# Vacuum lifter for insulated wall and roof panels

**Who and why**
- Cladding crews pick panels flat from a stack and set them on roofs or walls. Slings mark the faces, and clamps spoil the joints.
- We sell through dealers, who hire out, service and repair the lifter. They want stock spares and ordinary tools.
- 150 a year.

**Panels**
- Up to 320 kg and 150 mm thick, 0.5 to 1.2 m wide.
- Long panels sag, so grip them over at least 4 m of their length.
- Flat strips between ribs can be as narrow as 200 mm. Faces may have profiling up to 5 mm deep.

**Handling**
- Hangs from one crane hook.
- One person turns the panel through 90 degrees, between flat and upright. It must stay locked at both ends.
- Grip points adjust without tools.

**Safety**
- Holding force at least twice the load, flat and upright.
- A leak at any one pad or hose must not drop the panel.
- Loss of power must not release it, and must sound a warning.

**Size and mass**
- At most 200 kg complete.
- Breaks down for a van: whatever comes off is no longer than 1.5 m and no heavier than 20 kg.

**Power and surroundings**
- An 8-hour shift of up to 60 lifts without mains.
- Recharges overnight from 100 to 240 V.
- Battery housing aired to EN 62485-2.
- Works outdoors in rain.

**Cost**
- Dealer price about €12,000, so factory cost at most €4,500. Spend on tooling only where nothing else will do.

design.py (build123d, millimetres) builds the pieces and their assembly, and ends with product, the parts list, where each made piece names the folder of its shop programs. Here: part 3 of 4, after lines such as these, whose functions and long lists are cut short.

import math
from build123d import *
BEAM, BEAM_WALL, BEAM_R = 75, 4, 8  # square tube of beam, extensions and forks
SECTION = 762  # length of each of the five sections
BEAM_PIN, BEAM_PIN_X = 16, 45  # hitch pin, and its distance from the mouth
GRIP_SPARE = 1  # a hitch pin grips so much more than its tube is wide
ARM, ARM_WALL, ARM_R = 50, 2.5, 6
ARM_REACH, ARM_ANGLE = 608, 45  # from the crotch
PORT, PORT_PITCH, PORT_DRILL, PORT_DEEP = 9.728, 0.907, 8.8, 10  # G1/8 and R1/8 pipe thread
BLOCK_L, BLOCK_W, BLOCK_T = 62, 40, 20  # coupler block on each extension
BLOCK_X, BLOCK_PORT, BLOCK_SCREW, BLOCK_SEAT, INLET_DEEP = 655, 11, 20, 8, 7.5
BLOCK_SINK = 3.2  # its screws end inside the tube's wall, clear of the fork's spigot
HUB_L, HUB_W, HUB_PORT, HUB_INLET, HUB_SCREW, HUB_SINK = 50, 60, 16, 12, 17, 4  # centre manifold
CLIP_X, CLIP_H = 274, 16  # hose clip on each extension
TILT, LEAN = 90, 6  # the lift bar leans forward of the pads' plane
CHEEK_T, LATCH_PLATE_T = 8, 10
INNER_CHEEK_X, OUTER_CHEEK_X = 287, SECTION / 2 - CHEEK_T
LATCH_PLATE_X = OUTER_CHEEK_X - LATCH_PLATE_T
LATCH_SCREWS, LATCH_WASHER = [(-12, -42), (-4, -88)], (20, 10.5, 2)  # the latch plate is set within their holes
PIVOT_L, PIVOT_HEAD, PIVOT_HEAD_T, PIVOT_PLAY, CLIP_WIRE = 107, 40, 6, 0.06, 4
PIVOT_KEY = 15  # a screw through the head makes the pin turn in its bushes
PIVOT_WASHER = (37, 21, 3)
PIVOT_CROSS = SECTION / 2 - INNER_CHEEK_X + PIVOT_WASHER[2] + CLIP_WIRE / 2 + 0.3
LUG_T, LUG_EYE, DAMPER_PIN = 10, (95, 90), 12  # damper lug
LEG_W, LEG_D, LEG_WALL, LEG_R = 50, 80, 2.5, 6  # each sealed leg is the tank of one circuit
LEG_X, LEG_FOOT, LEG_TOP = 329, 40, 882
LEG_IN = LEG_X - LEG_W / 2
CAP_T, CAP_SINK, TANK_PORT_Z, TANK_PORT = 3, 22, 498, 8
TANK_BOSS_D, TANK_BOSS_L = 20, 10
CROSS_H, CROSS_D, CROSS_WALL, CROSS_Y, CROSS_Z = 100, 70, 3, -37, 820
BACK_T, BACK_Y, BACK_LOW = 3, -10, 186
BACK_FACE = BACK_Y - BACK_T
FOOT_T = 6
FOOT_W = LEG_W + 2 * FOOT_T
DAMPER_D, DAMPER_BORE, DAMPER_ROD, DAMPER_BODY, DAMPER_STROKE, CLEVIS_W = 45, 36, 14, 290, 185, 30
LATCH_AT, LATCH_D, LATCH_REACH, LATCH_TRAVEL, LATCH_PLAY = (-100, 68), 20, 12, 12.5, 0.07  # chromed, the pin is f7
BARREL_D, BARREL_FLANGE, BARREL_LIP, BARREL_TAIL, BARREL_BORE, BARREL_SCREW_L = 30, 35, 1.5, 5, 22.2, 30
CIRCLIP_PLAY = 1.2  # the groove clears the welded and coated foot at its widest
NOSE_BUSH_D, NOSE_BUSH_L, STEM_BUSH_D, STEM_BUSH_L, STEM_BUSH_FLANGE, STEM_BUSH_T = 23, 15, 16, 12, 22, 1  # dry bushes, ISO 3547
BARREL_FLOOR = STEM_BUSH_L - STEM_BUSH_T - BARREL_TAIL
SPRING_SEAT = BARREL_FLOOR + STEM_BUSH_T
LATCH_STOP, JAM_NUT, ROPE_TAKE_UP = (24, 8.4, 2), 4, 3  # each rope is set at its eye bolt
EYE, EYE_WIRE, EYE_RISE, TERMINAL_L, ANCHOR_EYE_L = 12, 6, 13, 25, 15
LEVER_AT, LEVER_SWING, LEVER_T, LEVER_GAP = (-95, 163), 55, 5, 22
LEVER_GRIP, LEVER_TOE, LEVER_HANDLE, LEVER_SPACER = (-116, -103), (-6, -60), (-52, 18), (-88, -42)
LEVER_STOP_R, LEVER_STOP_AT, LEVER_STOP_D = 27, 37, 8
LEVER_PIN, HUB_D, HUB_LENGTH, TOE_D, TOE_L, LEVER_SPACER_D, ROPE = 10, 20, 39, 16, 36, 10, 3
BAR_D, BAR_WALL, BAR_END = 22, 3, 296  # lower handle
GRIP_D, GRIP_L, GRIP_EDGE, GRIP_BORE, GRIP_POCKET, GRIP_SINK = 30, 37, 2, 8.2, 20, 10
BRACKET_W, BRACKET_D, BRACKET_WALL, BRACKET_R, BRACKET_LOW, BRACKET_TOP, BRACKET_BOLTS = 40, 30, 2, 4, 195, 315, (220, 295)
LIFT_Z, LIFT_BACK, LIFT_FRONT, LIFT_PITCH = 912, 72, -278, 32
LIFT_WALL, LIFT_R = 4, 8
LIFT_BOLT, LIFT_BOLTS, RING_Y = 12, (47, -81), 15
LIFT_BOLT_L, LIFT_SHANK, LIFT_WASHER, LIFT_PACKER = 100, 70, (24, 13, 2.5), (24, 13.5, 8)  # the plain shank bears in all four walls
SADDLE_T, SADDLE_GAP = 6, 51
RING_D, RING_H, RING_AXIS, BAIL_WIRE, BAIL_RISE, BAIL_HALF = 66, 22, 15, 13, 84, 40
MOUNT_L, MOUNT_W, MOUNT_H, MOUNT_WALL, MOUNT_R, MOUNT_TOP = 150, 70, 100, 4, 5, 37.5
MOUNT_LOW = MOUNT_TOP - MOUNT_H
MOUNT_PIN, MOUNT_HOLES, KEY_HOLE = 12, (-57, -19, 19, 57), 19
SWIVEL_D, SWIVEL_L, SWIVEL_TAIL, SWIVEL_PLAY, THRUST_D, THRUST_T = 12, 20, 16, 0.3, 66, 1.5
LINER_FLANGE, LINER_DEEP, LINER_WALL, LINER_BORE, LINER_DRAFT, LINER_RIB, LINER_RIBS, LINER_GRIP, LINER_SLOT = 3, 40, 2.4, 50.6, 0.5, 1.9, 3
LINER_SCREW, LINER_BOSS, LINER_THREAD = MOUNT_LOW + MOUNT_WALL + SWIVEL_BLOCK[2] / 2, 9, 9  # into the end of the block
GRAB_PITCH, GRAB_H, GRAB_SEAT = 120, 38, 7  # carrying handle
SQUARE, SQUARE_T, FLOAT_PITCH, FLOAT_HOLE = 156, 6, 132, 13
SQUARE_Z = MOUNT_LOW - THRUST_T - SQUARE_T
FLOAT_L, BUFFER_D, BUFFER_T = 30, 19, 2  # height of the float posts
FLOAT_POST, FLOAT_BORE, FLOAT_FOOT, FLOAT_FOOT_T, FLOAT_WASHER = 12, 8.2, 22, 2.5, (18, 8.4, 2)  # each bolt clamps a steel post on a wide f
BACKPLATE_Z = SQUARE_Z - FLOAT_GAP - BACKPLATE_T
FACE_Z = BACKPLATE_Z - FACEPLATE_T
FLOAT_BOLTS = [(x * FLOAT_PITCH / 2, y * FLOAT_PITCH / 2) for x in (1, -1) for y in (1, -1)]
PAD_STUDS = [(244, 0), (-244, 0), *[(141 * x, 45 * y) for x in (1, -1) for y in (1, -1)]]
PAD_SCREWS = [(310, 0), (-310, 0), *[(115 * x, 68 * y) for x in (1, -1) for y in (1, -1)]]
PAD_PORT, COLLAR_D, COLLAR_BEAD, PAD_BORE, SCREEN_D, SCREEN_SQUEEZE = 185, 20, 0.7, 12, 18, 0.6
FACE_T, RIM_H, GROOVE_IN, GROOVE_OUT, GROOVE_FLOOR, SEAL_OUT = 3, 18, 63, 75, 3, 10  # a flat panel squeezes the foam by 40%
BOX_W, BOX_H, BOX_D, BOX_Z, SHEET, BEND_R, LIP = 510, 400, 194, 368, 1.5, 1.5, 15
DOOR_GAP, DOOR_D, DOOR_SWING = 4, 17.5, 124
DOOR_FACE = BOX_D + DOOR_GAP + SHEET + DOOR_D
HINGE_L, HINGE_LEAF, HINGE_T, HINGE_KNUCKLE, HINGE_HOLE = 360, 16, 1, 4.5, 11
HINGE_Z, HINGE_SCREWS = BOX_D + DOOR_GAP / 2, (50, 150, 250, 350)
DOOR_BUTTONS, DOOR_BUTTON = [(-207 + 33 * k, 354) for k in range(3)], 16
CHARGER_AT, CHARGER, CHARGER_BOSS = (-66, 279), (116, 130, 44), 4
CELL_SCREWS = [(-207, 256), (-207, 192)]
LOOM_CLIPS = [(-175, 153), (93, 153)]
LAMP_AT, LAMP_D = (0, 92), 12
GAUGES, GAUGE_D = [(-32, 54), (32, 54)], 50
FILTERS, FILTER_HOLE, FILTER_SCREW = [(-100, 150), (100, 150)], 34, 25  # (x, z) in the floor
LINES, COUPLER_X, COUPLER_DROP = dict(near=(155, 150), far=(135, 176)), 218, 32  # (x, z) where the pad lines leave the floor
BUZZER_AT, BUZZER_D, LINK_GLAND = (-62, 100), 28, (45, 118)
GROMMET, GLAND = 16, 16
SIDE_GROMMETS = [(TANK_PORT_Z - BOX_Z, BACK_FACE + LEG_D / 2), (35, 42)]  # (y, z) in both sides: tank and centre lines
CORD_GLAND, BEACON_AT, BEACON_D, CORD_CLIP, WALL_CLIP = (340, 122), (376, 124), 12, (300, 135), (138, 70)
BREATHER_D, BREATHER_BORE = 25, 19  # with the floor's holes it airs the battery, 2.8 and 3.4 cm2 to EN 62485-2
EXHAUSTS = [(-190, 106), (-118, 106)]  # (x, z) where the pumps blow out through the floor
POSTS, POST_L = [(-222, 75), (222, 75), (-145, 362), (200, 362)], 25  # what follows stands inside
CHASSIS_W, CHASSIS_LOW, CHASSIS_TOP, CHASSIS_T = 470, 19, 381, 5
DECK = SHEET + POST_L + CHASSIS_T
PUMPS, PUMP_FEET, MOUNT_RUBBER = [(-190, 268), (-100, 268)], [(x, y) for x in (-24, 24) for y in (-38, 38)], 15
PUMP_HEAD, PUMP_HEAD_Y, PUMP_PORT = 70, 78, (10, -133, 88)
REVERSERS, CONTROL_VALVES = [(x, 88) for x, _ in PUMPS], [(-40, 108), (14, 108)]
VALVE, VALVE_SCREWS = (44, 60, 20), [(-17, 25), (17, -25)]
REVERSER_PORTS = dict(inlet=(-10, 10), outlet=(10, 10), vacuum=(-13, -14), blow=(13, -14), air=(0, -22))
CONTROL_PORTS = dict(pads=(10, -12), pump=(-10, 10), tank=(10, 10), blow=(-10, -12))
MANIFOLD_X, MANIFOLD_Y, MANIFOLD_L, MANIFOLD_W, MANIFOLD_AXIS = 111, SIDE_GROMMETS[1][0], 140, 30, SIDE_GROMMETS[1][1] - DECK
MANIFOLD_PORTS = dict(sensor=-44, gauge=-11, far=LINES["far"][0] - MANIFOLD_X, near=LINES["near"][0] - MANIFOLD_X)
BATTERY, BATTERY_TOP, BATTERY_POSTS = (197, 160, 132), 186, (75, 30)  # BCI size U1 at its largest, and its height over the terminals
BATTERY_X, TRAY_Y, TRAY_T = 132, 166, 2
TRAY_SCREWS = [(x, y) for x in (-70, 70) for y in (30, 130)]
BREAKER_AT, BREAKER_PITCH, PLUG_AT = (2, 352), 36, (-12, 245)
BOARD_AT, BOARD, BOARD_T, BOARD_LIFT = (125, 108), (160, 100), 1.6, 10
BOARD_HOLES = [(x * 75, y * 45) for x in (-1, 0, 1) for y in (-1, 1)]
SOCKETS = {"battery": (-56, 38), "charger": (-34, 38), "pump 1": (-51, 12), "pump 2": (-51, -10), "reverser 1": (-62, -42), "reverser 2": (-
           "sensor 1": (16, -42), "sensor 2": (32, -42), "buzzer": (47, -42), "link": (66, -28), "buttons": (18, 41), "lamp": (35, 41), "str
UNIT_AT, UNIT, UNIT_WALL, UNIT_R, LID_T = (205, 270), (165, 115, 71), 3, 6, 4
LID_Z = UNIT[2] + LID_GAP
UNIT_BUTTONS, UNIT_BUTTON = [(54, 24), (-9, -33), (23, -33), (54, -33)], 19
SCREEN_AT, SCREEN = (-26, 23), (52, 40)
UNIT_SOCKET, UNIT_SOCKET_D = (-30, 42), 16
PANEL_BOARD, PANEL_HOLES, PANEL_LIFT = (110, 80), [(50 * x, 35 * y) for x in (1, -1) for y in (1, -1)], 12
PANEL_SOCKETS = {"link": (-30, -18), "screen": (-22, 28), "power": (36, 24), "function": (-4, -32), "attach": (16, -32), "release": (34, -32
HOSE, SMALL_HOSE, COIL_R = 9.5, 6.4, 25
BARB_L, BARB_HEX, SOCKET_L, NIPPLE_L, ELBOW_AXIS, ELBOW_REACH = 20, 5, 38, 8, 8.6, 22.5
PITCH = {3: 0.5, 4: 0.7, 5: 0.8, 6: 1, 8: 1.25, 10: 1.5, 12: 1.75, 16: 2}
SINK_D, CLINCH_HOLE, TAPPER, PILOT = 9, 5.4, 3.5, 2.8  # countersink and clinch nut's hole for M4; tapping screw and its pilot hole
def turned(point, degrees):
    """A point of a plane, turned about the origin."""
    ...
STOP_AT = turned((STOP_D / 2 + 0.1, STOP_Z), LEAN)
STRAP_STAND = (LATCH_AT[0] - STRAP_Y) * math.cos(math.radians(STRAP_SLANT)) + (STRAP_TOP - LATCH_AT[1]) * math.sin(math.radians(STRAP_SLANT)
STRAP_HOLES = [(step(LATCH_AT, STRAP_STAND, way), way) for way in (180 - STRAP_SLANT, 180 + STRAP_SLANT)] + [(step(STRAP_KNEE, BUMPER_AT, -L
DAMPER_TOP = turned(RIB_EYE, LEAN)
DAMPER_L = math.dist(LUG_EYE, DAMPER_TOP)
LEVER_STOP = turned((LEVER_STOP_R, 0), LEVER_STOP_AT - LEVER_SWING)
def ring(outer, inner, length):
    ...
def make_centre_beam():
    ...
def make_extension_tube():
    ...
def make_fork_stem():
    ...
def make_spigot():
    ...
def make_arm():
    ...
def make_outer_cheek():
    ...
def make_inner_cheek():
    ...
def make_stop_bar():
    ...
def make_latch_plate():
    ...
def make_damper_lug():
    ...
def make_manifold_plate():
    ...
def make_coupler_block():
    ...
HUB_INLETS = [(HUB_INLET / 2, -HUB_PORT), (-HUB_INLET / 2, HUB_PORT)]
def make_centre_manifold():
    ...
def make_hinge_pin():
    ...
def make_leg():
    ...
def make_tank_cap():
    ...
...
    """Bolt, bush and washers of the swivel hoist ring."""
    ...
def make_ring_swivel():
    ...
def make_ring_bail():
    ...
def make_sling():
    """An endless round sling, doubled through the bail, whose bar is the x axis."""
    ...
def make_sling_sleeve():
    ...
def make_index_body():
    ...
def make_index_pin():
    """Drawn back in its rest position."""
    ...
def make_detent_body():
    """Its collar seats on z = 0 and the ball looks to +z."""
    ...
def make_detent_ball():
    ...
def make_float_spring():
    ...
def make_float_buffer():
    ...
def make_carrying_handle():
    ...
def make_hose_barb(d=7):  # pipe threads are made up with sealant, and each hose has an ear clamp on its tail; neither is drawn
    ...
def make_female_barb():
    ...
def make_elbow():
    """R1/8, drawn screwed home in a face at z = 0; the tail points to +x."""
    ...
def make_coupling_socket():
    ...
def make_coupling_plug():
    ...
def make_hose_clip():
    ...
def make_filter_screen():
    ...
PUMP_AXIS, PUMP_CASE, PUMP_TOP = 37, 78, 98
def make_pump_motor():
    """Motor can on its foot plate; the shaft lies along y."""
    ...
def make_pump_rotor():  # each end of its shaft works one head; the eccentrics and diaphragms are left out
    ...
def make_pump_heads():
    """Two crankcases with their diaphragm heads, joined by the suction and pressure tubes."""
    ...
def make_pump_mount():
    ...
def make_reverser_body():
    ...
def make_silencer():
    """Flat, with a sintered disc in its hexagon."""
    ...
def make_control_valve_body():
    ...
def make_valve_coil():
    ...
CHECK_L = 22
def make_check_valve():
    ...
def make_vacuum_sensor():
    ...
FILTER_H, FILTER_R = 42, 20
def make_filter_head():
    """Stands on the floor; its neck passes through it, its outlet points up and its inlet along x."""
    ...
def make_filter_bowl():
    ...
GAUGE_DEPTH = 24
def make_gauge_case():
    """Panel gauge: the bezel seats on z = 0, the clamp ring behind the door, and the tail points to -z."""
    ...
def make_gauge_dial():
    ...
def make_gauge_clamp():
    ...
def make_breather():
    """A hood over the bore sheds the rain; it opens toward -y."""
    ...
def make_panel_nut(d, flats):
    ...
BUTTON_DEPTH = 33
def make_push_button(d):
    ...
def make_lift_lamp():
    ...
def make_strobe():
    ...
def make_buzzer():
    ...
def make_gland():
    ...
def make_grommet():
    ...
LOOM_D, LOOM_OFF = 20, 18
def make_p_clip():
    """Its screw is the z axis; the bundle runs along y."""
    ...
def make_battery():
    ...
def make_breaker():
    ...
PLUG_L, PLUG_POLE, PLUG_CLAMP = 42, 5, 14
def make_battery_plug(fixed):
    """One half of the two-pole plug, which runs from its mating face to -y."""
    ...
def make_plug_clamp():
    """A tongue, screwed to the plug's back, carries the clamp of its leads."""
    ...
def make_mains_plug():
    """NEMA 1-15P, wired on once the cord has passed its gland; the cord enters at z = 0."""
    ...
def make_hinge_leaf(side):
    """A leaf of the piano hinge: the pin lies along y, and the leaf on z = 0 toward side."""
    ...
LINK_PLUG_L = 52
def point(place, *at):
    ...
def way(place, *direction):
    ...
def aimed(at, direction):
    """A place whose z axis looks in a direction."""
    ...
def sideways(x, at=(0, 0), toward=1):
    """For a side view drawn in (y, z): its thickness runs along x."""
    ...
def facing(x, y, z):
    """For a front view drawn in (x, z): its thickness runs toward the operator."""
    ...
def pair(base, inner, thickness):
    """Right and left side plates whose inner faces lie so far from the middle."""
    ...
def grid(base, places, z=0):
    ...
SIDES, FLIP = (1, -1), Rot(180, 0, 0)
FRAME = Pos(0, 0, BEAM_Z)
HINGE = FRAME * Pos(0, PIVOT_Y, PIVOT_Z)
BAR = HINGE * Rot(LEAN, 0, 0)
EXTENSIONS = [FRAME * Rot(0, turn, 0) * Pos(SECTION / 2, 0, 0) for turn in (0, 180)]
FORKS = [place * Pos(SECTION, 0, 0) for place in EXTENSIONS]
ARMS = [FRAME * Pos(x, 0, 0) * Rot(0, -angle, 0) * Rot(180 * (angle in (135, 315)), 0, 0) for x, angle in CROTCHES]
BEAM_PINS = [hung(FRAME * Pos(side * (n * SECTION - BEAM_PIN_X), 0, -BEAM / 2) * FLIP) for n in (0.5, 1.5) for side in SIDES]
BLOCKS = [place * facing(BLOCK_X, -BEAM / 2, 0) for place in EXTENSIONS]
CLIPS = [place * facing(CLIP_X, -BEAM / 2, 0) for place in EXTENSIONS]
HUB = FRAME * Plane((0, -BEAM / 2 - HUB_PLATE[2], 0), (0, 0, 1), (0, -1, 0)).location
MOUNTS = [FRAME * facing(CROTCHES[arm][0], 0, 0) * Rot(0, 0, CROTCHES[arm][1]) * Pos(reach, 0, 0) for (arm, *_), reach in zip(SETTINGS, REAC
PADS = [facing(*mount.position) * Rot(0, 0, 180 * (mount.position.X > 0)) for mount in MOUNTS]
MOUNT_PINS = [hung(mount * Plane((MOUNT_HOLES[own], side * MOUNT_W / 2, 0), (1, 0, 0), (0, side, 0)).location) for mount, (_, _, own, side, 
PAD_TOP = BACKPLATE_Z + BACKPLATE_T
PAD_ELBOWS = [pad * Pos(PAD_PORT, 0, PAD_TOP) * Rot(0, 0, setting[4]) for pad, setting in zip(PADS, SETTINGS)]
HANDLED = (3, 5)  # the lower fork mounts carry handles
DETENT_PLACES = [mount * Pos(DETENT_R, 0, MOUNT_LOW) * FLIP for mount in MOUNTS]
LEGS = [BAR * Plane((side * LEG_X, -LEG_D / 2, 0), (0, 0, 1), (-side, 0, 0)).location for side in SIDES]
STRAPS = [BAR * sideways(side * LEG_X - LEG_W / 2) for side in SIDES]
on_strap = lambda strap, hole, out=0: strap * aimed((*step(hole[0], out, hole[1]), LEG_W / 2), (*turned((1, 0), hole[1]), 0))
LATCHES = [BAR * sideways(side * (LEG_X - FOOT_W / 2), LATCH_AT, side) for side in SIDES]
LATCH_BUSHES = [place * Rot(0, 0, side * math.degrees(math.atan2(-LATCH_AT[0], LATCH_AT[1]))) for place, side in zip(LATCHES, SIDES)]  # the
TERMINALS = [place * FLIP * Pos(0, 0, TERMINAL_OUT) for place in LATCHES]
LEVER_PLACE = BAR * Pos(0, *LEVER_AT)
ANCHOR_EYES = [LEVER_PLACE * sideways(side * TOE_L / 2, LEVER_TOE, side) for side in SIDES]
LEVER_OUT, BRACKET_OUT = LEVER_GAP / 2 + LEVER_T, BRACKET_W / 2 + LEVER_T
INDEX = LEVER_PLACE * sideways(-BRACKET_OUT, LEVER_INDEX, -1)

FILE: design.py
DAMPER = HINGE * Plane((0, *LUG_EYE), (1, 0, 0), (0, DAMPER_TOP[0] - LUG_EYE[0], DAMPER_TOP[1] - LUG_EYE[1])).location
LIFT = BAR * Pos(0, 0, LIFT_Z) * Rot(0, 0, 90)
RING = BAR * Pos(0, RING_Y, LIFT_Z + RING_TOP)
BAIL = RING * Pos(0, 0, RING_AXIS) * Rot(-LEAN, 0, 0)
SLING = BAIL * Pos(0, 0, BAIL_RISE)
SADDLE_OUT = SADDLE_GAP / 2 + SADDLE_T

BOX = BAR * facing(0, BACK_FACE, BOX_Z)
DOOR = BOX * Pos(0, 0, DOOR_FACE)
CHASSIS = BOX * Pos(0, 0, DECK)
DOOR_HINGE = BOX * Plane((-HALF, BOX_H / 2, HINGE_Z), (0, 0, 1), (-1, 0, 0)).location
in_side = lambda side, at, inside=False: BOX * Plane((side * (HALF - SHEET * inside), *at), (0, 0, 1), (side * (-1 if inside else 1), 0, 0)).location
in_floor = lambda at, inside=False: BOX * Plane((at[0], SHEET * inside, at[1]), (-1, 0, 0), (0, 1 if inside else -1, 0)).location
in_door = lambda at: DOOR * Pos(*at, -SHEET) * FLIP
PUMP_PLACES = grid(CHASSIS, PUMPS, MOUNT_RUBBER)
REVERSER_PLACES, CONTROL_PLACES = grid(CHASSIS, REVERSERS), grid(CHASSIS, CONTROL_VALVES)
CHECKS = [valve * Pos(*REVERSER_PORTS["vacuum"], VALVE[2]) for valve in REVERSER_PLACES]
MANIFOLDS = [CHASSIS * Pos(side * MANIFOLD_X, MANIFOLD_Y, 0) * Rot(0, 0, 90 - 90 * side) for side in (-1, 1)]  # green circuit left, red right
on_manifold = lambda k, name: MANIFOLDS[k] * Pos(MANIFOLD_PORTS[name], 0, MANIFOLD_W)
MANIFOLD_ENDS = [place * aimed((MANIFOLD_L / 2, 0, MANIFOLD_AXIS), (1, 0, 0)) for place in MANIFOLDS]
FILTER_ELBOWS = [place * Plane((-MANIFOLD_L / 2, 0, MANIFOLD_AXIS), (0, 0, 1), (-1, 0, 0)).location for place in MANIFOLDS]
FILTER_PLACES = [in_floor(at, True) * Rot(0, 0, turn) for at, turn in zip(FILTERS, (180, 0))]  # both inlets face the middle
TANK_PORTS = [leg * Pos(TANK_PORT_Z, 0, LEG_W / 2) for leg in LEGS]
TRAY = CHASSIS * Pos(BATTERY_X, TRAY_Y, 0)
BATTERY_PLACE = TRAY * Pos(0, TRAY_T, TRAY_D - TRAY_T - 2.5 - BATTERY[2] / 2)
PLUG_HALVES = [CHASSIS * Pos(*PLUG_AT, 0) * Rot(0, 0, turn) for turn in (0, 180)]
MAIN_BOARD = CHASSIS * Pos(*BOARD_AT, BOARD_LIFT)
LOOM_PLACES = [in_door(at) * Rot(0, 0, 90) for at in LOOM_CLIPS]
CORD_PLACE, WALL_PLACE = in_side(-1, CORD_CLIP) * Rot(0, 0, 180), in_side(-1, WALL_CLIP, True)
CELL_AT = (CELL_SCREWS[0][0], (CELL_SCREWS[0][1] + CELL_SCREWS[1][1]) / 2)
MAINS_PLUG = BOX * aimed((-HALF - 28, 160, 85), (0, 1, 0))
CONTROL = BAR * facing(UNIT_AT[0], BACK_FACE, UNIT_AT[1])
LID = CONTROL * Pos(0, 0, LID_Z)
PANEL = CONTROL * Pos(0, 0, PANEL_LIFT)
LINK = CONTROL * aimed((-UNIT[0] / 2, *UNIT_SOCKET), (-1, 0, 0))

block_end = lambda block, end, y, length: block * aimed((end * length / 2, y, BLOCK_T / 2), (end, 0, 0))
BLOCK_BARBS = [block_end(block, -1, y, BLOCK_L) for block in BLOCKS for y in (BLOCK_PORT, -BLOCK_PORT)]  # green, red
WING_SOCKETS = [block_end(block, 1, y, BLOCK_L) for block in BLOCKS for y in (BLOCK_PORT, -BLOCK_PORT)]
HUB_SOCKETS = [block_end(HUB, end, y * HUB_PORT, HUB_L) for end, y in ((-1, -1), (1, 1), (1, -1), (-1, 1))]  # the first two are in use
BOX_SOCKETS = [BOX * aimed((side * COUPLER_X, -COUPLER_DROP, z), (side, 0, 0)) for side in SIDES for _, z in LINES.values()]
HUB_ELBOWS = [HUB * Pos(*at, BLOCK_T) * Rot(0, 0, turn) for at, turn in zip(HUB_INLETS, (90, -90))]
COUPLED = [place * Pos(0, 0, SOCKET_L) for place in WING_SOCKETS + BOX_SOCKETS + HUB_SOCKETS[:2]]

YELLOW, GREEN, RED, BLACK = "#dcbe00 paint", "#1d7a44 plastic", "#8e1830 plastic", "black plastic"
STEEL, SHEET_STEEL, STAINLESS, ALUMINIUM = "structural steel S355", "steel DC01", "stainless steel 304", "aluminium 6061-T6"
PIN_STEEL, POST_STEEL, WEAR_STEEL = "alloy steel 42CrMo4", "steel C45", "wear steel 450 HB"


# ---------------------------------------------------------------- hoses and cables
def laid(stops, radius):
    """Points and directions along corners (body, point), each corner rounded as far as its legs allow."""
    points = [p for _, p in stops]
    legs = [b - a for a, b in zip(points, points[1:])]
    wants = [0, *(radius * math.tan(math.radians(a.get_angle(b)) / 2) for a, b in zip(legs, legs[1:])), 0]
    through = [(stops[0][0], points[0], legs[0].normalized())]
    for k in range(1, len(legs)):
        cut = wants[k] * min(1, *(legs[n].length / (wants[n] + wants[n + 1] + 1e-9) for n in (k - 1, k)))
        for leg, sign in ((legs[k - 1], -1), (legs[k], 1)):
            at = points[k] + leg.normalized() * (sign * cut)
            if (at - through[-1][1]).length > 2 and (at - points[-1]).length > 2:
                through.append((stops[k][0], at, leg.normalized()))
    return through + [(stops[-1][0], points[-1], legs[-1].normalized())]


def cable(d, finish, through):
    return {"d": d, "finish": finish, "through": [[body, [round(v, 2) for v in at], [round(v, 3) for v in direction]] for body, at, direction in through]}


def run(d, finish, stops, radius=None):
    return cable(d, finish, laid(stops, radius or 3.3 * d))


def on(body, place, *points):
    return [(body, point(place, *at)) for at in points]


inside = lambda *points: on("lift bar", BOX, *points)
in_box = lambda place, *at: tuple(point(BOX.inverse() * place, *at))
in_clip = lambda place: in_box(place, LOOM_OFF, 0, LOOM_D / 2 + 1.5)


def arch(start, level, *rest):
    """From a point in the enclosure forward to a level, across by way of any (x, y), and back to the last point."""
    *via, end = rest
    return inside(start, (*start[:2], level), *[(*at, level) for at in via], (*end[:2], level), end)

def circuit(k, colour):
    """Pad lines, manifold, filter, control valve, tank, check valve, reversing valve, pump."""
    side, rise = (-1, 1)[k], (14, 0)[k]
    tail = lambda valves, ports, name: in_box(valves[k], *ports[name], VALVE[2] + BARB_HEX)
    reverser, control = lambda name: tail(REVERSER_PLACES, REVERSER_PORTS, name), lambda name: tail(CONTROL_PLACES, CONTROL_PORTS, name)
    port = lambda name: in_box(on_manifold(k, name), 0, 0, BARB_HEX)
    leaving = lambda toward, name: [(toward * LINES[name][0], -COUPLER_DROP, LINES[name][1]), (toward * (COUPLER_X - HANGER_T - 10), -COUPLER_DROP, LINES[name][1])]
    lines = []
    for name, x in (("inlet", -PUMP_PORT[0]), ("outlet", PUMP_PORT[0])):
        start = in_box(PUMP_PLACES[k], x, PUMP_PORT[1] + BARB_L, PUMP_PORT[2])
        lines.append(inside(start, (*reverser(name)[:2], start[2]), reverser(name)))
    lines.append(arch(in_box(CHECKS[k], 0, 0, CHECK_L), 132 + rise, control("pump")))
    lines.append(arch(reverser("blow"), 108 + rise / 2, control("blow")))
    tank = in_box(TANK_PORTS[1 - k], 0, 0, TANK_BOSS_L + BARB_HEX)
    lines.append(arch(control("tank"), 110 + 5 * rise, (side * (CHASSIS_W / 2 - 13), *tank[1:])) + inside(tank))
    x, z = FILTERS[k]
    lines.append(inside(control("pads"), (*control("pads")[:2], z), (x, control("pads")[1], z), (x, SHEET + FILTER_H, z)))
    elbow = in_box(FILTER_ELBOWS[k], 5.5, 0, ELBOW_AXIS)
    lines.append(inside(elbow, (*elbow[:2], z), (x - side * (FILTER_R - 1), MANIFOLD_Y, z)))
    x, z = EXHAUSTS[k]
    lines.append(inside(reverser("air"), (*reverser("air")[:2], z), (x, 34, z), (x, SHEET + 10, z)))
    lines.append(inside(port("near"), (*port("near")[:2], LINES["near"][1]), *leaving(side, "near")))
    x, z = LINES["far"]
    lines.append(inside(port("far"), (side * x, MANIFOLD_Y, 104), (side * x, 107 + 2 * rise, 146), (-side * x, 107 + 2 * rise, z), *leaving(-side, "far")))
    drop = side * (LEG_IN - 8)
    lines.append(inside(in_box(MANIFOLD_ENDS[k], 0, 0, BARB_HEX), (drop, *SIDE_GROMMETS[1])))
    hoses = [run(HOSE, colour, stops) for stops in lines[:-1]]
    outside = on("lift bar", BAR, (drop, -55, 335), (drop, -55, 190), (side * 272, -62, 50)) + on("frame", HUB_ELBOWS[k], (220, 0, ELBOW_AXIS), (5.5, 0, ELBOW_AXIS))
    hoses.append(cable(HOSE, colour, laid(lines[-1] + outside[:1], 32) + laid(outside, 130)[1:]))
    # The gauge's hose runs to the clip on the hinge side, loops there for the door's swing, and comes back along the door
    x, y, z = Vector(in_clip(WALL_PLACE)) + (0, 0, 4 * side)
    _, low, front = Vector(in_clip(LOOM_PLACES[0])) + (0, -4.5, -3.5 * side)
    across, top, dial = 58 + 8 * k, 225 - 8 * k, GAUGES[k]
    fixed = inside(port("gauge"), (*port("gauge")[:2], 118), (side * 100 - 30, across, 130), (-205, across, 130), (x, across, z), (x, top, z), (x, top, 165 - 8 * k))
    loose = on("door", BOX, (-232, low, 180 - 8 * k), (-205, low, front), (dial[0] - 60, low, front), (dial[0], 100, 200), (dial[0], 95, 150), (*dial, 150), (*dial, DOOR_FACE - GAUGE_DEPTH))
    hoses.append(run(SMALL_HOSE, colour, fixed + loose))
    for wing, toward in enumerate(SIDES):  # over the hinge and along the extension
        n = 2 * wing + (toward != side)
        outer = 14 * (k == wing)
        stops = on("lift bar", COUPLED[4 + n], (0, 0, NIPPLE_L), (0, 0, 70)) + on("lift bar", BAR, (toward * (404 + outer), -150, 262), (toward * (412 + outer), -85, 50))
        hoses.append(run(HOSE, colour, stops + on(f"extension {wing + 1}", BLOCK_BARBS[2 * wing + k], (0, 0, 490 - outer), (0, 0, BARB_HEX)), 120))
    return hoses


def coiled(colour, body, plug, pad, start, end, turns, via=()):
    """From a coupling through a coil about the line from start to end, to a pad's elbow."""
    first, last = point(FRAME, *start), point(FRAME, *end)
    axis, head, tail = (last - first).normalized(), COUPLED[plug], PAD_ELBOWS[pad]
    lead = point(head, 0, 0, NIPPLE_L + BARB_L + 4)
    toward = first - lead
    along = (toward - axis * toward.dot(axis) + Vector(0, -1, 0)).normalized()
    across, rise = along.cross(axis), (last - first).length / turns
    through = [(body, point(head, 0, 0, NIPPLE_L), way(head, 0, 0, 1)), (body, lead, way(head, 0, 0, 1))]
    through += [(body, (lead + first) / 2 + Vector(0, -5, 0), toward.normalized())] * (toward.length > 140)
    for n in range(round(6 * turns) + 1):
        c, s = turned((1, 0), 60 * n)
        at = first + axis * (rise * n / 6) + (across * c + along * s) * COIL_R
        through.append((body if n <= 3 * turns else f"pad {pad + 1}", at, ((along * c - across * s) * (2 * math.pi * COIL_R) + axis * rise).normalized()))
    stops = [(f"pad {pad + 1}", at) for at in (through[-1][1], through[-1][1] + through[-1][2] * 32, *(point(FRAME, *v) for v in via), point(tail, 60, 0, ELBOW_AXIS), point(tail, 5.5, 0, ELBOW_AXIS))]
    return cable(HOSE, colour, through + laid(stops, 36)[1:])


def wiring():
    socket = lambda name: in_box(MAIN_BOARD, *SOCKETS[name], BOARD_T)
    wires = []
    plus, minus = (in_box(BATTERY_PLACE, side * BATTERY_POSTS[0], BATTERY_TOP, BATTERY_POSTS[1]) for side in (-1, 1))
    studs = [in_box(CHASSIS, BREAKER_AT[0], BREAKER_AT[1] + y, 30) for y in (8, -8)]
    pole = lambda half, side, out=0: in_box(PLUG_HALVES[half], side * PLUG_POLE, -PLUG_L - out, 8)
    bend = PLUG_CLAMP + 14
    wires.append(run(4, RED, inside(plus, (plus[0], 372, plus[2]), (studs[0][0], 372, plus[2]), (*studs[0][:2], 90), studs[0])))
    wires.append(run(4, RED, inside(studs[1], (*studs[1][:2], 85), (*pole(1, -1, bend)[:2], 85), pole(1, -1, bend), pole(1, -1))))
    wires.append(run(4, BLACK, inside(minus, (minus[0], 382, minus[2]), (pole(1, 1)[0], 382, minus[2]), (*pole(1, 1, bend)[:2], 90), pole(1, 1, bend), pole(1, 1))))
    for side, finish in ((1, RED), (-1, BLACK)):
        end = Vector(socket("battery")) + (-2.5 * side, 0, 0)
        wires.append(run(4, finish, inside(pole(0, side), pole(0, side, bend), (pole(0, side)[0], 160, 75 - 4 * side), (end.X, end.Y, 75 - 4 * side), end)))
    for k in (0, 1):
        start, end = in_box(PUMP_PLACES[k], 0, 0, PUMP_AXIS + 30), socket(f"pump {k + 1}")
        wires.append(run(5.5, BLACK, inside(start, (*start[:2], 160 - 7 * k), (-45, 240 + 10 * k, 160 - 7 * k), (15, 150, 105 - 8 * k), (*end[:2], 98 - 8 * k), end)))
        for n, (name, valves) in enumerate((("reverser", REVERSER_PLACES), ("control", CONTROL_PLACES))):
            wires.append(run(4, BLACK, arch(in_box(valves[k], 0, VALVE[1] / 2 + 15, 29), 89 - 13 * n + 5 * k, (40, 140 + 6 * k), socket(f"{name} {k + 1}"))))
        start = in_box(on_manifold(k, "sensor"), 0, 15 * (-1, 1)[k], 25)
        wires.append(run(3.5, "grey plastic", inside(start, (start[0], 62 + 5 * k, start[2]), (*socket(f"sensor {k + 1}")[:2], start[2] + 8), socket(f"sensor {k + 1}"))))
    x, z = BUZZER_AT
    wires.append(run(3, BLACK, inside((x, 14, z), (x, 16, z + 1), (x, 58, 102), (*socket("buzzer")[:2], 102), socket("buzzer"))))
    wires.append(run(3, BLACK, inside((9 - HALF, *BEACON_AT), (18 - HALF, *BEACON_AT), (-236, 300, 152), (-225, 156, 152), (*socket("strobe")[:2], 152), socket("strobe"))))
    x, z = LINK_GLAND
    wires.append(run(7, BLACK, inside(socket("link"), (*socket("link")[:2], z - 16), (x, 78, z - 8), (x, 20, z), (x, -45, z)) + on("lift bar", BAR, (10, -105, 285)) + on("lift bar", LINK, (0, 0, 85), (0, 0, LINK_PLUG_L))))
    # The door's loom passes its clip and loops at the hinge
    clip, other = map(in_clip, LOOM_PLACES)
    tabs = [(x, y, DOOR_FACE - BUTTON_DEPTH) for x, y in DOOR_BUTTONS]
    charger = (CHARGER_AT[0] + CHARGER[0] / 2, CHARGER_AT[1], DOOR_FACE - 26)
    leads = [("buttons", 2.5, [at, (*at[:2], 168), (-150 + 3 * n, 300, 175)]) for n, at in enumerate(tabs)]
    leads += [("cell", 2.5, [(CELL_AT[0] + 15, CELL_AT[1], DOOR_FACE - 12), (-155, CELL_AT[1], DOOR_FACE - 12)]),
              ("lamp", 2.5, [(*LAMP_AT, DOOR_FACE - 24), (*LAMP_AT, DOOR_FACE - 35), (-40, 125, 198)]),
              ("charger", 5, [charger, (other[0] + 45, *charger[1:]), (other[0] + 45, *other[1:])])]
    for n, (name, d, stops) in enumerate(leads):
        dy, dz = (2, 0) if name == "charger" else turned((7, 0), 30 * n - 60)
        y, z = clip[1] + dy, clip[2] + dz
        end = Vector(socket(name)) + (2.5 * (n - 1) * (name == "buttons"), 0, 0)
        loop = inside((-222, y + 25, 170 + dz), (-222, 225 + dy, 170 + dz), (-180, 225 + dy, 170 + dz), (-180, 152 + dy, 170 + dz), (end.X, end.Y, 170 + dz), end)
        wires.append(run(d, BLACK, on("door", BOX, *stops, (-135, y, z), (-222, y, z)) + loop))
    # Mains cord: from the charger by a loop for the door's swing through its gland, hanked in the clip, down to the plug
    y, z = CORD_GLAND
    hank = in_clip(CORD_PLACE)
    stops = on("door", BOX, (CHARGER_AT[0] - CHARGER[0] / 2, 320, DOOR_FACE - 30), (-185, 320, DOOR_FACE - 30)) + inside((-185, 240, 180), (-229, 240, 170), (-229, y, 170), (-229, y, z), (-290, y, z))
    stops += inside((-395, 300, z), (-395, 215, z), (-300, 215, 135), (-285, 60, 150), (-272, 60, 112), (hank[0], 240, hank[2]), (hank[0], 325, hank[2]), (-272, 325, 80), (-HALF - 28, 230, 85))
    wires.append(run(6, BLACK, stops + on("lift bar", MAINS_PLUG, (0, 0, 0))))
    # Inside the control unit
    header = lambda name: (*PANEL_SOCKETS[name], PANEL_LIFT + BOARD_T)
    wires.append(run(4, BLACK, on("lift bar", CONTROL, (14 - UNIT[0] / 2, *UNIT_SOCKET), (*header("link")[:2], UNIT_SOCKET[1]), header("link"))))
    wires.append(run(1, "grey plastic", on("lift bar", CONTROL, (*SCREEN_AT, LID_Z - 7), (*SCREEN_AT, 50), (*header("screen")[:2], 30), header("screen"))))
    for at, name in zip(UNIT_BUTTONS, ("power", "function", "attach", "release")):
        wires.append(run(2, BLACK, on("lift bar", CONTROL, (*at, LID_Z + LID_T - BUTTON_DEPTH), (*at, 36), (*header(name)[:2], 22), header(name))))
    return wires


def latch_rope(k):
    """One rope from the lever to a latch pin. Each end is looped through an eye and swaged; the pin's end has a black sleeve."""
    ends, bar, r = [("lever", ANCHOR_EYES[k]), (f"latch {k + 1}", TERMINALS[k])], EYE_RISE + (EYE + EYE_WIRE) / 2, (EYE_WIRE + ROPE) / 2 + 0.1
    pivots = [point(place, 0, 0, bar) for _, place in ends]
    toward = (pivots[1] - pivots[0]).normalized()
    across, loops, ferrules = toward.cross(way(ANCHOR_EYES[k], 1, 0, 0)).normalized(), [], []
    for (body, _), at, sign, d, length, finish in zip(ends, pivots, SIDES, (7, 8), (14, 55), ("stainless steel", BLACK)):
        along, turn = toward * sign, ((32, ROPE - r, -1, 0), (20, ROPE - r, -1, 0), (0, r, -1, 0), (-r, 0, 0, -1), (0, -r, 1, 0))  # from the dead end round the eye
        loops += [(body, at + along * a + across * b, (along * da + across * db) * sign) for a, b, da, db in turn[::sign]]
        ferrules.append(cable(d, finish, [(body, at + along * a + across * (ROPE / 2 - r), along) for a in (20, 20 + length)]))
    return [cable(ROPE, "stainless steel", loops), *ferrules]


# ---------------------------------------------------------------- words for the product
def made(name, material, finish, **more):
    return {name: {"folder": name.lower().replace(" ", "_"), "material": material, "finish": finish, **more}}


def bought(name, what, material=None, finish=None, grams=None, *threads, **more):
    entry = {"bought": what, "material": material, "finish": finish, "grams": grams, "threads": list(threads), **more}
    return {name: {key: value for key, value in entry.items() if value}}


def thread(male, d, start, end, pitch=None):
    """From one point to another, or from one height to another on the z axis."""
    ends = [list(v) if isinstance(v, tuple) else [0, 0, v] for v in (start, end)]
    return {"male": male, "d": d, "pitch": pitch or (PORT_PITCH if d == PORT else PITCH[d]), "from": ends[0], "to": ends[1]}


def copies(name, count=1, batch=0):
    return [f"{name}-{batch * count + n + 1}" for n in range(count)]


def put(names, place=None, direction=(0, 0, 1), travel=40, **more):
    """A step of the assembly: it comes from a direction of a place."""
    names = [names] if isinstance(names, str) else names
    return {"put": names, **({"from": way(place, *direction), "travel": travel} if place else {}), **more}


def each(name, places, travel, first=0, direction=(0, 0, 1)):
    return [put(f"{name}-{first + n + 1}", place, direction, travel) for n, place in enumerate(places)]


def unit(name, steps, place=None, direction=(0, 0, 1), travel=40):
    """A group that is built aside, and the step that puts it in."""
    return [{"group": name, "steps": steps}, put("@" + name, place, direction, travel)]


def members(steps):
    return [name for s in steps for name in (members(s["steps"]) if "group" in s else s["put"]) if name[0] != "@"]


def joint(name, kind, on_body, place, axis=(0, 0, 1), **more):
    return {"name": name, "type": kind, "on": on_body, "moves": name, "at": place.position, "axis": way(place, *axis), **more}


if __name__ == "__main__":
    def all_at(piece, places):
        return [place * piece for place in places]

    def on_pads(piece, places=((0, 0),), z=0):
        return [place * piece for pad in PADS for place in grid(pad, places, z)]

    X, Y, Z, NX, NY, NZ = (1, 0, 0), (0, 1, 0), (0, 0, 1), (-1, 0, 0), (0, -1, 0), (0, 0, -1)
    BUSHES = [BAR * sideways(side * LEG_X + end * FOOT_W / 2, toward=end) for side in SIDES for end in SIDES]
    HINGE_PINS = [HINGE * sideways(side * INNER_CHEEK_X, toward=side) for side in SIDES]
    PLATE_WASHERS = [HINGE * sideways(side * SECTION / 2, at, side) for side in SIDES for at in LATCH_SCREWS]
    BARREL_NUTS = [on_strap(strap, hole) for strap in STRAPS for hole in STRAP_HOLES[:2]]
    BUMPERS = [on_strap(strap, STRAP_HOLES[2]) for strap in STRAPS]
    ARM_PLUGS = [arm * sideways(ARM_REACH) for arm in ARMS]
    LIFT_PLUGS = [LIFT * sideways(LIFT_FRONT, toward=-1), LIFT * sideways(LIFT_BACK)]
    LINERS = [mount * Plane((end * MOUNT_L / 2, 0, 0), (0, -end, 0), (-end, 0, 0)).location for mount in MOUNTS for end in SIDES]
    HANDLE_FEET = [MOUNTS[k] * Pos(side * GRAB_PITCH / 2, 0, MOUNT_TOP) for k in HANDLED for side in SIDES]
    GRIPS = [LEVER_PLACE * sideways(side * LEVER_OUT, LEVER_GRIP, side) for side in SIDES]
    GRIP_SEAT = GRIP_L - GRIP_SINK
    DAMPER_BOLTS = [DAMPER * sideways(CLEVIS_W / 2, (0, z), -1) for z in (0, DAMPER_L)]
    LIFT_BOLT_PLACES = [BAR * sideways(-SADDLE_OUT - LIFT_WASHER[2], (y, LIFT_Z), -1) for y in LIFT_BOLTS]
    LIFT_NUTS = [BAR * sideways(SADDLE_OUT + LIFT_PACKER[2], (y, LIFT_Z)) for y in LIFT_BOLTS]
    GROMMETS = [in_floor(at) for at in FLOOR_GROMMETS] + [in_side(side, at) for side in SIDES for at in SIDE_GROMMETS]
    BARBS = BLOCK_BARBS + [port * Pos(0, 0, TANK_BOSS_L) for port in TANK_PORTS] + MANIFOLD_ENDS + [on_manifold(k, name) for k in (0, 1) for name in ("far", "near")]
    ELBOWS = PAD_ELBOWS + HUB_ELBOWS + FILTER_ELBOWS
    QUICK_SOCKETS = WING_SOCKETS + BOX_SOCKETS + HUB_SOCKETS
    FEMALE_BARBS = [place * Pos(0, 0, -HANGER_T) * FLIP for place in BOX_SOCKETS] + [in_floor(at, True) for at in EXHAUSTS]
    GLANDS, GLAND_NUTS = ([in_floor(LINK_GLAND, nut), in_side(-1, CORD_GLAND, nut)] for nut in (False, True))
    BEACON_NUTS = [in_side(side, BEACON_AT, True) for side in SIDES]
    VALVES = REVERSER_PLACES + CONTROL_PLACES
    HINGE_SCREW_PLACES = [DOOR_HINGE * Pos(side * HINGE_HOLE, y - BOX_H / 2, HINGE_T) for side in (-1, 1) for y in HINGE_SCREWS]

    assembly = Compound(children=[
        # Lift bar
        *all_at(make_leg(), LEGS),  # Leg
        *all_at(make_tank_cap(), [leg * sideways(z) for leg in LEGS for z in (LEG_FOOT, LEG_TOP - CAP_SINK - CAP_T)]),  # Tank cap
        *all_at(make_tank_boss(), TANK_PORTS),  # Tank boss
        *all_at(make_foot_cheek(), [place for side in SIDES for place in pair(BAR * Pos(side * LEG_X, 0, 0), LEG_W / 2, FOOT_T)]),  # Foot cheek
        *all_at(make_hinge_boss(), [BAR * sideways(side * LEG_X - FOOT_W / 2) for side in SIDES]),  # Hinge boss
        *all_at(make_latch_strap(), STRAPS),  # Latch strap
        *all_at(make_loop_handle(), [BAR * sideways(side * LEG_X) for side in SIDES]),  # Loop handle
        BAR * Pos(0, CROSS_Y, CROSS_Z) * make_crosshead(),  # Crosshead-1
        BAR * facing(0, BACK_Y, 0) * make_back_plate(),  # Back plate-1
        BAR * sideways(-LUG_T / 2) * make_damper_rib(),  # Damper rib-1
        *all_at(make_saddle_plate(), pair(BAR, SADDLE_GAP / 2, SADDLE_T)),  # Saddle plate
        *all_at(make_tube_plug(LEG_D, LEG_W, LEG_WALL, LEG_R), [leg * sideways(LEG_TOP) for leg in LEGS]),  # Leg plug
        *all_at(make_hinge_bush(), BUSHES),  # Hinge bush
        *all_at(make_bumper(), BUMPERS),  # Bumper
        # Lift point
        LIFT * make_lift_tube(),  # Lift tube-1
        LIFT * Pos(RING_Y, 0, 0) * make_lift_boss(),  # Lift boss-1
        *all_at(make_tube_plug(ARM, ARM, LIFT_WALL, LIFT_R), LIFT_PLUGS),  # Lift tube plug
        *all_at(make_lift_bolt(), LIFT_BOLT_PLACES),  # Lift bolt
        *all_at(ring(*LIFT_WASHER), [place * FLIP for place in LIFT_BOLT_PLACES]),  # Lift bolt washer
        *all_at(ring(*LIFT_PACKER), [place * FLIP for place in LIFT_NUTS]),  # Lift nut washer
        *all_at(make_lock_nut(LIFT_BOLT), LIFT_NUTS),  # Lift nut
        RING * make_ring_bolt(),  # Hoist ring bolt-1
        RING * Pos(0, 0, RING_AXIS) * make_ring_swivel(),  # Hoist ring swivel-1
        BAIL * make_ring_bail(),  # Hoist ring bail-1
        SLING * make_sling(),  # Sling-1
        SLING * make_sling_sleeve(),  # Sling sleeve-1
        # Latches and lever
        *all_at(make_latch_barrel(), LATCHES),  # Latch barrel
        *all_at(make_circlip(), [place * Pos(0, 0, -CIRCLIP_PLAY) * FLIP for place in LATCHES]),  # Barrel circlip
        *all_at(make_nose_bush(), [place * Pos(0, 0, BARREL_END - NOSE_BUSH_L) for place in LATCH_BUSHES]),  # Nose bush
        *all_at(make_stem_bush(), [place * Pos(0, 0, BARREL_FLOOR) for place in LATCH_BUSHES]),  # Stem bush
        *all_at(make_set_screw(8, BARREL_SCREW_L), [place * Pos(0, 0, BARREL_SCREW_L + BARREL_D / 2 - STRAP_STAND) for place in BARREL_NUTS]),  # Barrel screw
        *all_at(make_nut(8), BARREL_NUTS),  # Barrel nut
        *all_at(make_latch_pin(), [place * Pos(0, 0, FOOT_W + LATCH_REACH) * FLIP for place in LATCHES]),  # Latch pin
        *all_at(make_latch_spring(), [place * Pos(0, 0, SPRING_SEAT) for place in LATCHES]),  # Latch spring
        *all_at(ring(*LATCH_STOP), [place * FLIP * Pos(0, 0, BARREL_TAIL) for place in LATCHES]),  # Latch washer
        *all_at(make_nut(8, JAM_NUT), [place * FLIP * Pos(0, 0, BARREL_TAIL + LATCH_STOP[2]) for place in LATCHES]),  # Latch nut
        *all_at(make_eye_bolt(TERMINAL_L), TERMINALS),  # Rope terminal
        BAR * Plane((0, BACK_FACE - BRACKET_D / 2, 0), Z, NY).location * make_bracket_tube(),  # Bracket tube-1
        *all_at(make_bracket_sleeve(), [BAR * facing(0, BACK_FACE, z) for z in BRACKET_BOLTS]),  # Bracket sleeve
        *all_at(make_bracket_plate(), pair(BAR, BRACKET_W / 2, LEVER_T)),  # Bracket plate
        *all_at(make_button_screw(8, 45), [BAR * facing(0, BACK_Y, z) * FLIP for z in BRACKET_BOLTS]),  # Bracket bolt
        *all_at(make_lock_nut(8), [BAR * facing(0, BACK_FACE - BRACKET_D, z) for z in BRACKET_BOLTS]),  # Bracket nut
        LEVER_PLACE * sideways(-BRACKET_OUT, LEVER_STOP) * make_dowel(LEVER_STOP_D, 2 * BRACKET_OUT),  # Lever stop-1
        *all_at(make_lever_plate(), pair(LEVER_PLACE, LEVER_GAP / 2, LEVER_T)),  # Lever plate
        LEVER_PLACE * sideways(-HUB_LENGTH / 2) * make_lever_hub(),  # Lever hub-1
        LEVER_PLACE * sideways(-TOE_L / 2, LEVER_TOE) * make_rope_anchor(),  # Rope anchor-1
        *all_at(make_eye_bolt(ANCHOR_EYE_L), ANCHOR_EYES),  # Anchor eye
        LEVER_PLACE * sideways(-TOE_L / 2, LEVER_SPACER) * make_lever_spacer(),  # Lever spacer-1
        LEVER_PLACE * sideways(-LEVER_OUT, LEVER_HANDLE) * make_lower_handle(),  # Lower handle-1
        *all_at(make_handle_plug(), [LEVER_PLACE * sideways(BAR_END, LEVER_HANDLE), LEVER_PLACE * sideways(-LEVER_OUT, LEVER_HANDLE, -1)]),  # Handle plug
        *all_at(make_lever_grip(), GRIPS),  # Lever grip
        LEVER_PLACE * sideways(-LEVER_GAP / 2, LEVER_GRIP) * make_grip_spacer(),  # Grip spacer-1
        GRIPS[1] * Pos(0, 0, GRIP_SEAT) * make_cap_screw(8, 100),  # Grip screw-1
        GRIPS[0] * Pos(0, 0, GRIP_SEAT) * make_lock_nut(8),  # Grip nut-1
        LEVER_PLACE * sideways(BRACKET_OUT, toward=-1) * make_shoulder_screw(LEVER_PIN, 2 * BRACKET_OUT, 8, 16, 7, 13),  # Lever bolt-1
        LEVER_PLACE * sideways(BRACKET_OUT) * make_lock_nut(8),  # Lever nut-1
        INDEX * make_index_body(),  # Index plunger body-1
        INDEX * make_index_pin(),  # Index plunger pin-1
        # Hinge and damper
        *all_at(make_hinge_pin(), HINGE_PINS),  # Hinge pin
        *all_at(make_cap_screw(5, 12), [place * Pos(PIVOT_KEY, 0, -PIVOT_HEAD_T) * FLIP for place in HINGE_PINS]),  # Hinge pin screw
        *all_at(ring(*PIVOT_WASHER), [place * Pos(0, 0, SECTION / 2 - INNER_CHEEK_X) for place in HINGE_PINS]),  # Hinge washer
        *all_at(make_r_clip(), [place * Pos(0, 0, PIVOT_CROSS) for place in HINGE_PINS]),  # R-clip
        DAMPER * make_damper_body(),  # Damper body-1
        DAMPER * make_damper_rod(),  # Damper rod-1
        *all_at(make_shoulder_screw(DAMPER_PIN, CLEVIS_W, 10, 18, 8, 16), DAMPER_BOLTS),  # Damper bolt
        *all_at(make_lock_nut(10), [place * FLIP for place in DAMPER_BOLTS]),  # Damper nut
        # Centre frame, extensions and forks
        FRAME * make_centre_beam(),  # Centre beam-1
        *all_at(make_arm(), ARMS),  # Arm
        *all_at(make_tube_plug(ARM, ARM, ARM_WALL, ARM_R), ARM_PLUGS),  # Arm plug
        *all_at(make_outer_cheek(), pair(HINGE, OUTER_CHEEK_X, CHEEK_T)),  # Outer cheek
        *all_at(make_inner_cheek(), pair(HINGE, INNER_CHEEK_X, CHEEK_T)),  # Inner cheek
        *all_at(make_stop_bar(), [HINGE * sideways(side * INNER_CHEEK_X, STOP_AT, side) for side in SIDES]),  # Stop bar
        *all_at(make_latch_plate(), pair(HINGE, LATCH_PLATE_X, LATCH_PLATE_T)),  # Latch plate
        *all_at(ring(*LATCH_WASHER), PLATE_WASHERS),  # Latch plate washer
        *all_at(make_button_screw(10, 20), [place * Pos(0, 0, LATCH_WASHER[2]) for place in PLATE_WASHERS]),  # Latch plate screw
        HINGE * sideways(-LUG_T / 2) * make_damper_lug(),  # Damper lug-1
        FRAME * facing(0, -BEAM / 2, 0) * make_manifold_plate(),  # Manifold plate-1
        HUB * make_centre_manifold(),  # Centre manifold-1
        *all_at(make_extension_tube(), EXTENSIONS),  # Extension tube
        *all_at(make_fork_stem(), FORKS),  # Fork stem
        *all_at(make_spigot(), EXTENSIONS + FORKS),  # Spigot
        *all_at(make_tube_plug(BEAM, BEAM, BEAM_WALL, BEAM_R), [fork * sideways(SECTION) for fork in FORKS]),  # Stem plug

        *all_at(make_hitch_pin(BEAM_PIN, BEAM + GRIP_SPARE), BEAM_PINS),  # Beam pin
        *all_at(make_pin_ball(BEAM_PIN, BEAM + GRIP_SPARE), BEAM_PINS),  # Beam pin ball
        *all_at(make_pin_knob(), BEAM_PINS),  # Beam pin knob
        *all_at(make_coupler_block(), BLOCKS),  # Coupler block
        *all_at(make_hose_clip(), CLIPS),  # Hose clip
        *all_at(make_cap_screw(4, 20), [block * Pos(side * x, 0, BLOCK_T - sink) for block, x, sink in (*[(block, BLOCK_SCREW, BLOCK_SINK) for block in BLOCKS], (HUB, HUB_SCREW, HUB_SINK)) for side in SIDES] + [clip * Pos(0, 0, CLIP_H) for clip in CLIPS]),  # Block screw
        # Pad mounts
        *all_at(make_mount_sleeve(), [mount for k, mount in enumerate(MOUNTS) if k not in HANDLED]),  # Mount sleeve
        *all_at(make_handle_sleeve(), [MOUNTS[k] for k in HANDLED]),  # Handle sleeve
        *all_at(make_carrying_handle(), [MOUNTS[k] * Pos(0, 0, MOUNT_TOP) for k in HANDLED]),  # Carrying handle
        *all_at(make_cap_screw(6, 16), [place * Pos(0, 0, GRAB_SEAT) for place in HANDLE_FEET]),  # Handle screw
        *all_at(make_nut(6), [place * Pos(0, 0, -MOUNT_WALL) * FLIP for place in HANDLE_FEET]),  # Handle nut
        *all_at(make_swivel_block(), [mount * Pos(0, 0, MOUNT_LOW + MOUNT_WALL) for mount in MOUNTS]),  # Swivel block
        *all_at(make_liner(), LINERS),  # Liner
        *all_at(make_button_screw(4, 12), [place * Pos(0, LINER_SCREW, -LINER_FLANGE) * FLIP for place in LINERS]),  # Liner screw
        *all_at(make_hitch_pin(MOUNT_PIN, MOUNT_W + GRIP_SPARE), MOUNT_PINS),  # Mount pin
        *all_at(make_pin_ball(MOUNT_PIN, MOUNT_W + GRIP_SPARE), MOUNT_PINS),  # Mount pin ball
        *all_at(make_pin_knob(), MOUNT_PINS),  # Mount pin knob
        *all_at(make_detent_body(), DETENT_PLACES),  # Detent body
        *all_at(make_detent_ball(), DETENT_PLACES),  # Detent ball
        *on_pads(make_thrust_washer(), z=MOUNT_LOW - THRUST_T),  # Thrust washer
        *on_pads(make_swivel_plate(), z=SQUARE_Z),  # Swivel plate
        *on_pads(make_shoulder_screw(SWIVEL_D, SWIVEL_L, 10, 18, 8, SWIVEL_TAIL), z=SQUARE_Z + SQUARE_T),  # Swivel bolt
        *all_at(make_nut(10), [pad * Pos(0, 0, SQUARE_Z) * FLIP for pad in PADS]),  # Swivel nut
        # Pads
        *on_pads(make_backplate(), z=BACKPLATE_Z),  # Backplate
        *on_pads(make_face_plate(), z=FACE_Z),  # Face plate
        *on_pads(make_pad_face(), z=FACE_Z),  # Pad face
        *on_pads(make_pad_seal(), z=FACE_Z),  # Pad seal
        *on_pads(make_filter_screen(), [(PAD_PORT, 0)], FACE_Z - FACE_T + 1),  # Filter screen
        *on_pads(make_stud(), PAD_STUDS, FACE_Z),  # Pad stud
        *on_pads(make_lock_nut(6), PAD_STUDS, PAD_TOP),  # Pad nut
        *on_pads(make_sunk_screw(12), PAD_SCREWS, PAD_TOP),  # Pad screw
        *on_pads(make_float_post(), FLOAT_BOLTS, PAD_TOP),  # Float post
        *on_pads(ring(*FLOAT_WASHER), FLOAT_BOLTS, PAD_TOP + FLOAT_L),  # Float washer
        *on_pads(make_cap_screw(8, 40), FLOAT_BOLTS, PAD_TOP + FLOAT_L + FLOAT_WASHER[2]),  # Float bolt
        *on_pads(make_float_spring(), FLOAT_BOLTS, PAD_TOP + FLOAT_FOOT_T),  # Float spring
        *on_pads(make_float_buffer(), z=PAD_TOP),  # Float buffer
        # Fittings
        *all_at(make_elbow(), ELBOWS),  # Elbow
        *all_at(make_hose_barb(), BARBS),  # Hose barb
        *all_at(make_hose_barb(5), [on_manifold(k, "gauge") for k in (0, 1)]),  # Gauge barb
        *all_at(make_silencer(), [in_floor(at) for at in EXHAUSTS]),  # Silencer
        *all_at(make_female_barb(), FEMALE_BARBS),  # Female barb
        *all_at(make_coupling_socket(), QUICK_SOCKETS),  # Coupling socket
        *all_at(make_coupling_plug(), COUPLED),  # Coupling plug
        # Enclosure
        BOX * make_enclosure_shell(),  # Enclosure shell-1
        BOX * Plane((0, 0, 0), NX, Y).location * make_enclosure_floor(),  # Enclosure floor-1
        BOX * Plane((0, BOX_H, 0), X, NY).location * make_enclosure_roof(),  # Enclosure roof-1
        *all_at(make_coupler_hanger(), [BOX * Plane((side * COUPLER_X, 0, HANGER_Z), NY, (0, 0, -side)).location for side in SIDES]),  # Coupler hanger
        BOX * Pos(0, BOX_H / 2, BOX_D) * make_door_gasket(),  # Door gasket-1
        *all_at(make_post(), grid(BOX, POSTS, SHEET)),  # Chassis post
        *all_at(make_button_screw(8, 16), [place * FLIP for place in grid(BOX, POSTS, -BACK_T)]),  # Enclosure screw
        *all_at(make_button_screw(8, 16), grid(CHASSIS, POSTS)),  # Chassis screw
        *all_at(make_grommet(), GROMMETS),  # Grommet
        *all_at(make_gland(), GLANDS),  # Gland
        *all_at(make_panel_nut(GLAND, 22), GLAND_NUTS),  # Gland nut
        in_side(-1, BEACON_AT) * make_strobe(),  # Strobe-1
        in_side(1, BEACON_AT) * make_breather(),  # Breather-1
        BEACON_NUTS[0] * make_panel_nut(BREATHER_D, 30),  # Breather nut-1
        *all_at(make_panel_nut(12, 15), [BEACON_NUTS[1], in_door(LAMP_AT)]),  # Panel nut
        in_floor(BUZZER_AT) * make_buzzer(),  # Buzzer-1
        in_floor(BUZZER_AT, True) * make_panel_nut(BUZZER_D, 33),  # Buzzer nut-1
        *all_at(make_filter_head(), FILTER_PLACES),  # Filter head
        *all_at(make_filter_bowl(), FILTER_PLACES),  # Filter bowl
        *all_at(make_button_screw(4, 8), [in_floor(at) for at in FILTER_SCREWS]),  # Filter screw
        *all_at(make_p_clip(), LOOM_PLACES + [CORD_PLACE, WALL_PLACE]),  # P-clip
        *all_at(make_button_screw(5, 12), grid(DOOR, LOOM_CLIPS) + [CORD_PLACE * Pos(0, 0, 1.6), in_side(-1, WALL_CLIP)]),  # Clip screw
        *all_at(make_lock_nut(5), [place * Pos(0, 0, 1.6) for place in LOOM_PLACES] + [in_side(-1, CORD_CLIP, True), WALL_PLACE * Pos(0, 0, 1.6)]),  # Clip nut
        MAINS_PLUG * make_mains_plug(),  # Mains plug-1
        # Chassis
        CHASSIS * Pos(0, 0, -CHASSIS_T) * make_chassis(),  # Chassis-1
        *all_at(make_pump_mount(), grid(CHASSIS, moved(PUMPS, PUMP_FEET))),  # Pump mount
        *all_at(make_pump_motor(), PUMP_PLACES),  # Pump motor
        *all_at(make_pump_rotor(), PUMP_PLACES),  # Pump rotor
        *all_at(make_pump_heads(), PUMP_PLACES),  # Pump heads
        *all_at(make_button_screw(4, 8), grid(CHASSIS, moved(PUMPS, PUMP_FEET), MOUNT_RUBBER + 3)),  # Pump screw
        *all_at(make_reverser_body(), REVERSER_PLACES),  # Reversing valve
        *all_at(make_valve_coil(), REVERSER_PLACES),  # Reversing coil
        *all_at(make_control_valve_body(), CONTROL_PLACES),  # Control valve
        *all_at(make_valve_coil(), CONTROL_PLACES),  # Control coil
        *all_at(make_cap_screw(4, 25), [place for valve in VALVES for place in grid(valve, VALVE_SCREWS, VALVE[2])]),  # Valve screw
        *all_at(make_check_valve(), CHECKS),  # Check valve
        *all_at(make_manifold(), MANIFOLDS),  # Manifold
        *all_at(make_cap_screw(4, 35), grid(CHASSIS, MANIFOLD_FIXINGS, MANIFOLD_W)),  # Manifold screw
        *all_at(make_vacuum_sensor(), [on_manifold(k, "sensor") for k in (0, 1)]),  # Vacuum sensor
        *all_at(make_board_standoff(), grid(CHASSIS, moved([BOARD_AT], BOARD_HOLES))),  # Board standoff
        MAIN_BOARD * make_main_board(),  # Main board-1
        *all_at(make_button_screw(3, 6), grid(MAIN_BOARD, BOARD_HOLES, BOARD_T)),  # Board screw
        TRAY * make_battery_tray(),  # Battery tray-1
        TRAY * Pos(0, HOLD_SCREW, TRAY_D - TRAY_T) * FLIP * make_clinch_nut(),  # Tray nut-1
        *all_at(make_button_screw(5, 8), grid(TRAY, TRAY_SCREWS, TRAY_T)),  # Tray screw
        BATTERY_PLACE * make_battery(),  # Battery-1
        TRAY * make_battery_strap(),  # Battery strap-1
        TRAY * Plane((0, HOLD_TOP - TRAY_T, TRAY_D / 2), X, NY).location * make_battery_cushion(),  # Battery cushion-1
        *all_at(make_button_screw(4, 6), [TRAY * Pos(0, HOLD_SCREW, TRAY_D + TRAY_T), TRAY * Pos(0, HOLD_FOOT, TRAY_T), *grid(CHASSIS, moved([BREAKER_AT], BREAKER_SCREWS), 2)]),  # Strap screw
        CHASSIS * Pos(*BREAKER_AT, 0) * make_breaker(),  # Breaker-1
        PLUG_HALVES[0] * make_battery_plug(True),  # Battery socket-1
        PLUG_HALVES[1] * make_battery_plug(False),  # Battery plug-1
        *all_at(make_plug_clamp(), PLUG_HALVES),  # Plug clamp
        *all_at(make_cap_screw(3, 20), grid(PLUG_HALVES[0], PLUG_SCREWS, 16)),  # Socket screw
        # Door
        DOOR * make_door(),  # Door-1
        DOOR * Pos(0, BOX_H / 2, -DOOR_D - SHEET) * make_door_frame(),  # Door frame-1
        DOOR_HINGE * make_hinge_leaf(-1),  # Hinge fixed leaf-1
        DOOR_HINGE * make_hinge_leaf(1),  # Hinge door leaf-1
        *all_at(make_tapping_screw(TAPPER, 9.5), HINGE_SCREW_PLACES),  # Hinge screw
        *all_at(make_push_button(DOOR_BUTTON), grid(DOOR, DOOR_BUTTONS)),  # Door button
        *all_at(make_panel_nut(DOOR_BUTTON, 19), [in_door(at) for at in DOOR_BUTTONS]),  # Door button nut
        DOOR * Pos(*LAMP_AT, 0) * make_lift_lamp(),  # Lift lamp-1
        *all_at(make_gauge_case(), grid(DOOR, GAUGES)),  # Gauge
        *all_at(make_gauge_dial(), grid(DOOR, GAUGES)),  # Gauge dial
        *all_at(make_gauge_clamp(), [in_door(at) for at in GAUGES]),  # Gauge clamp
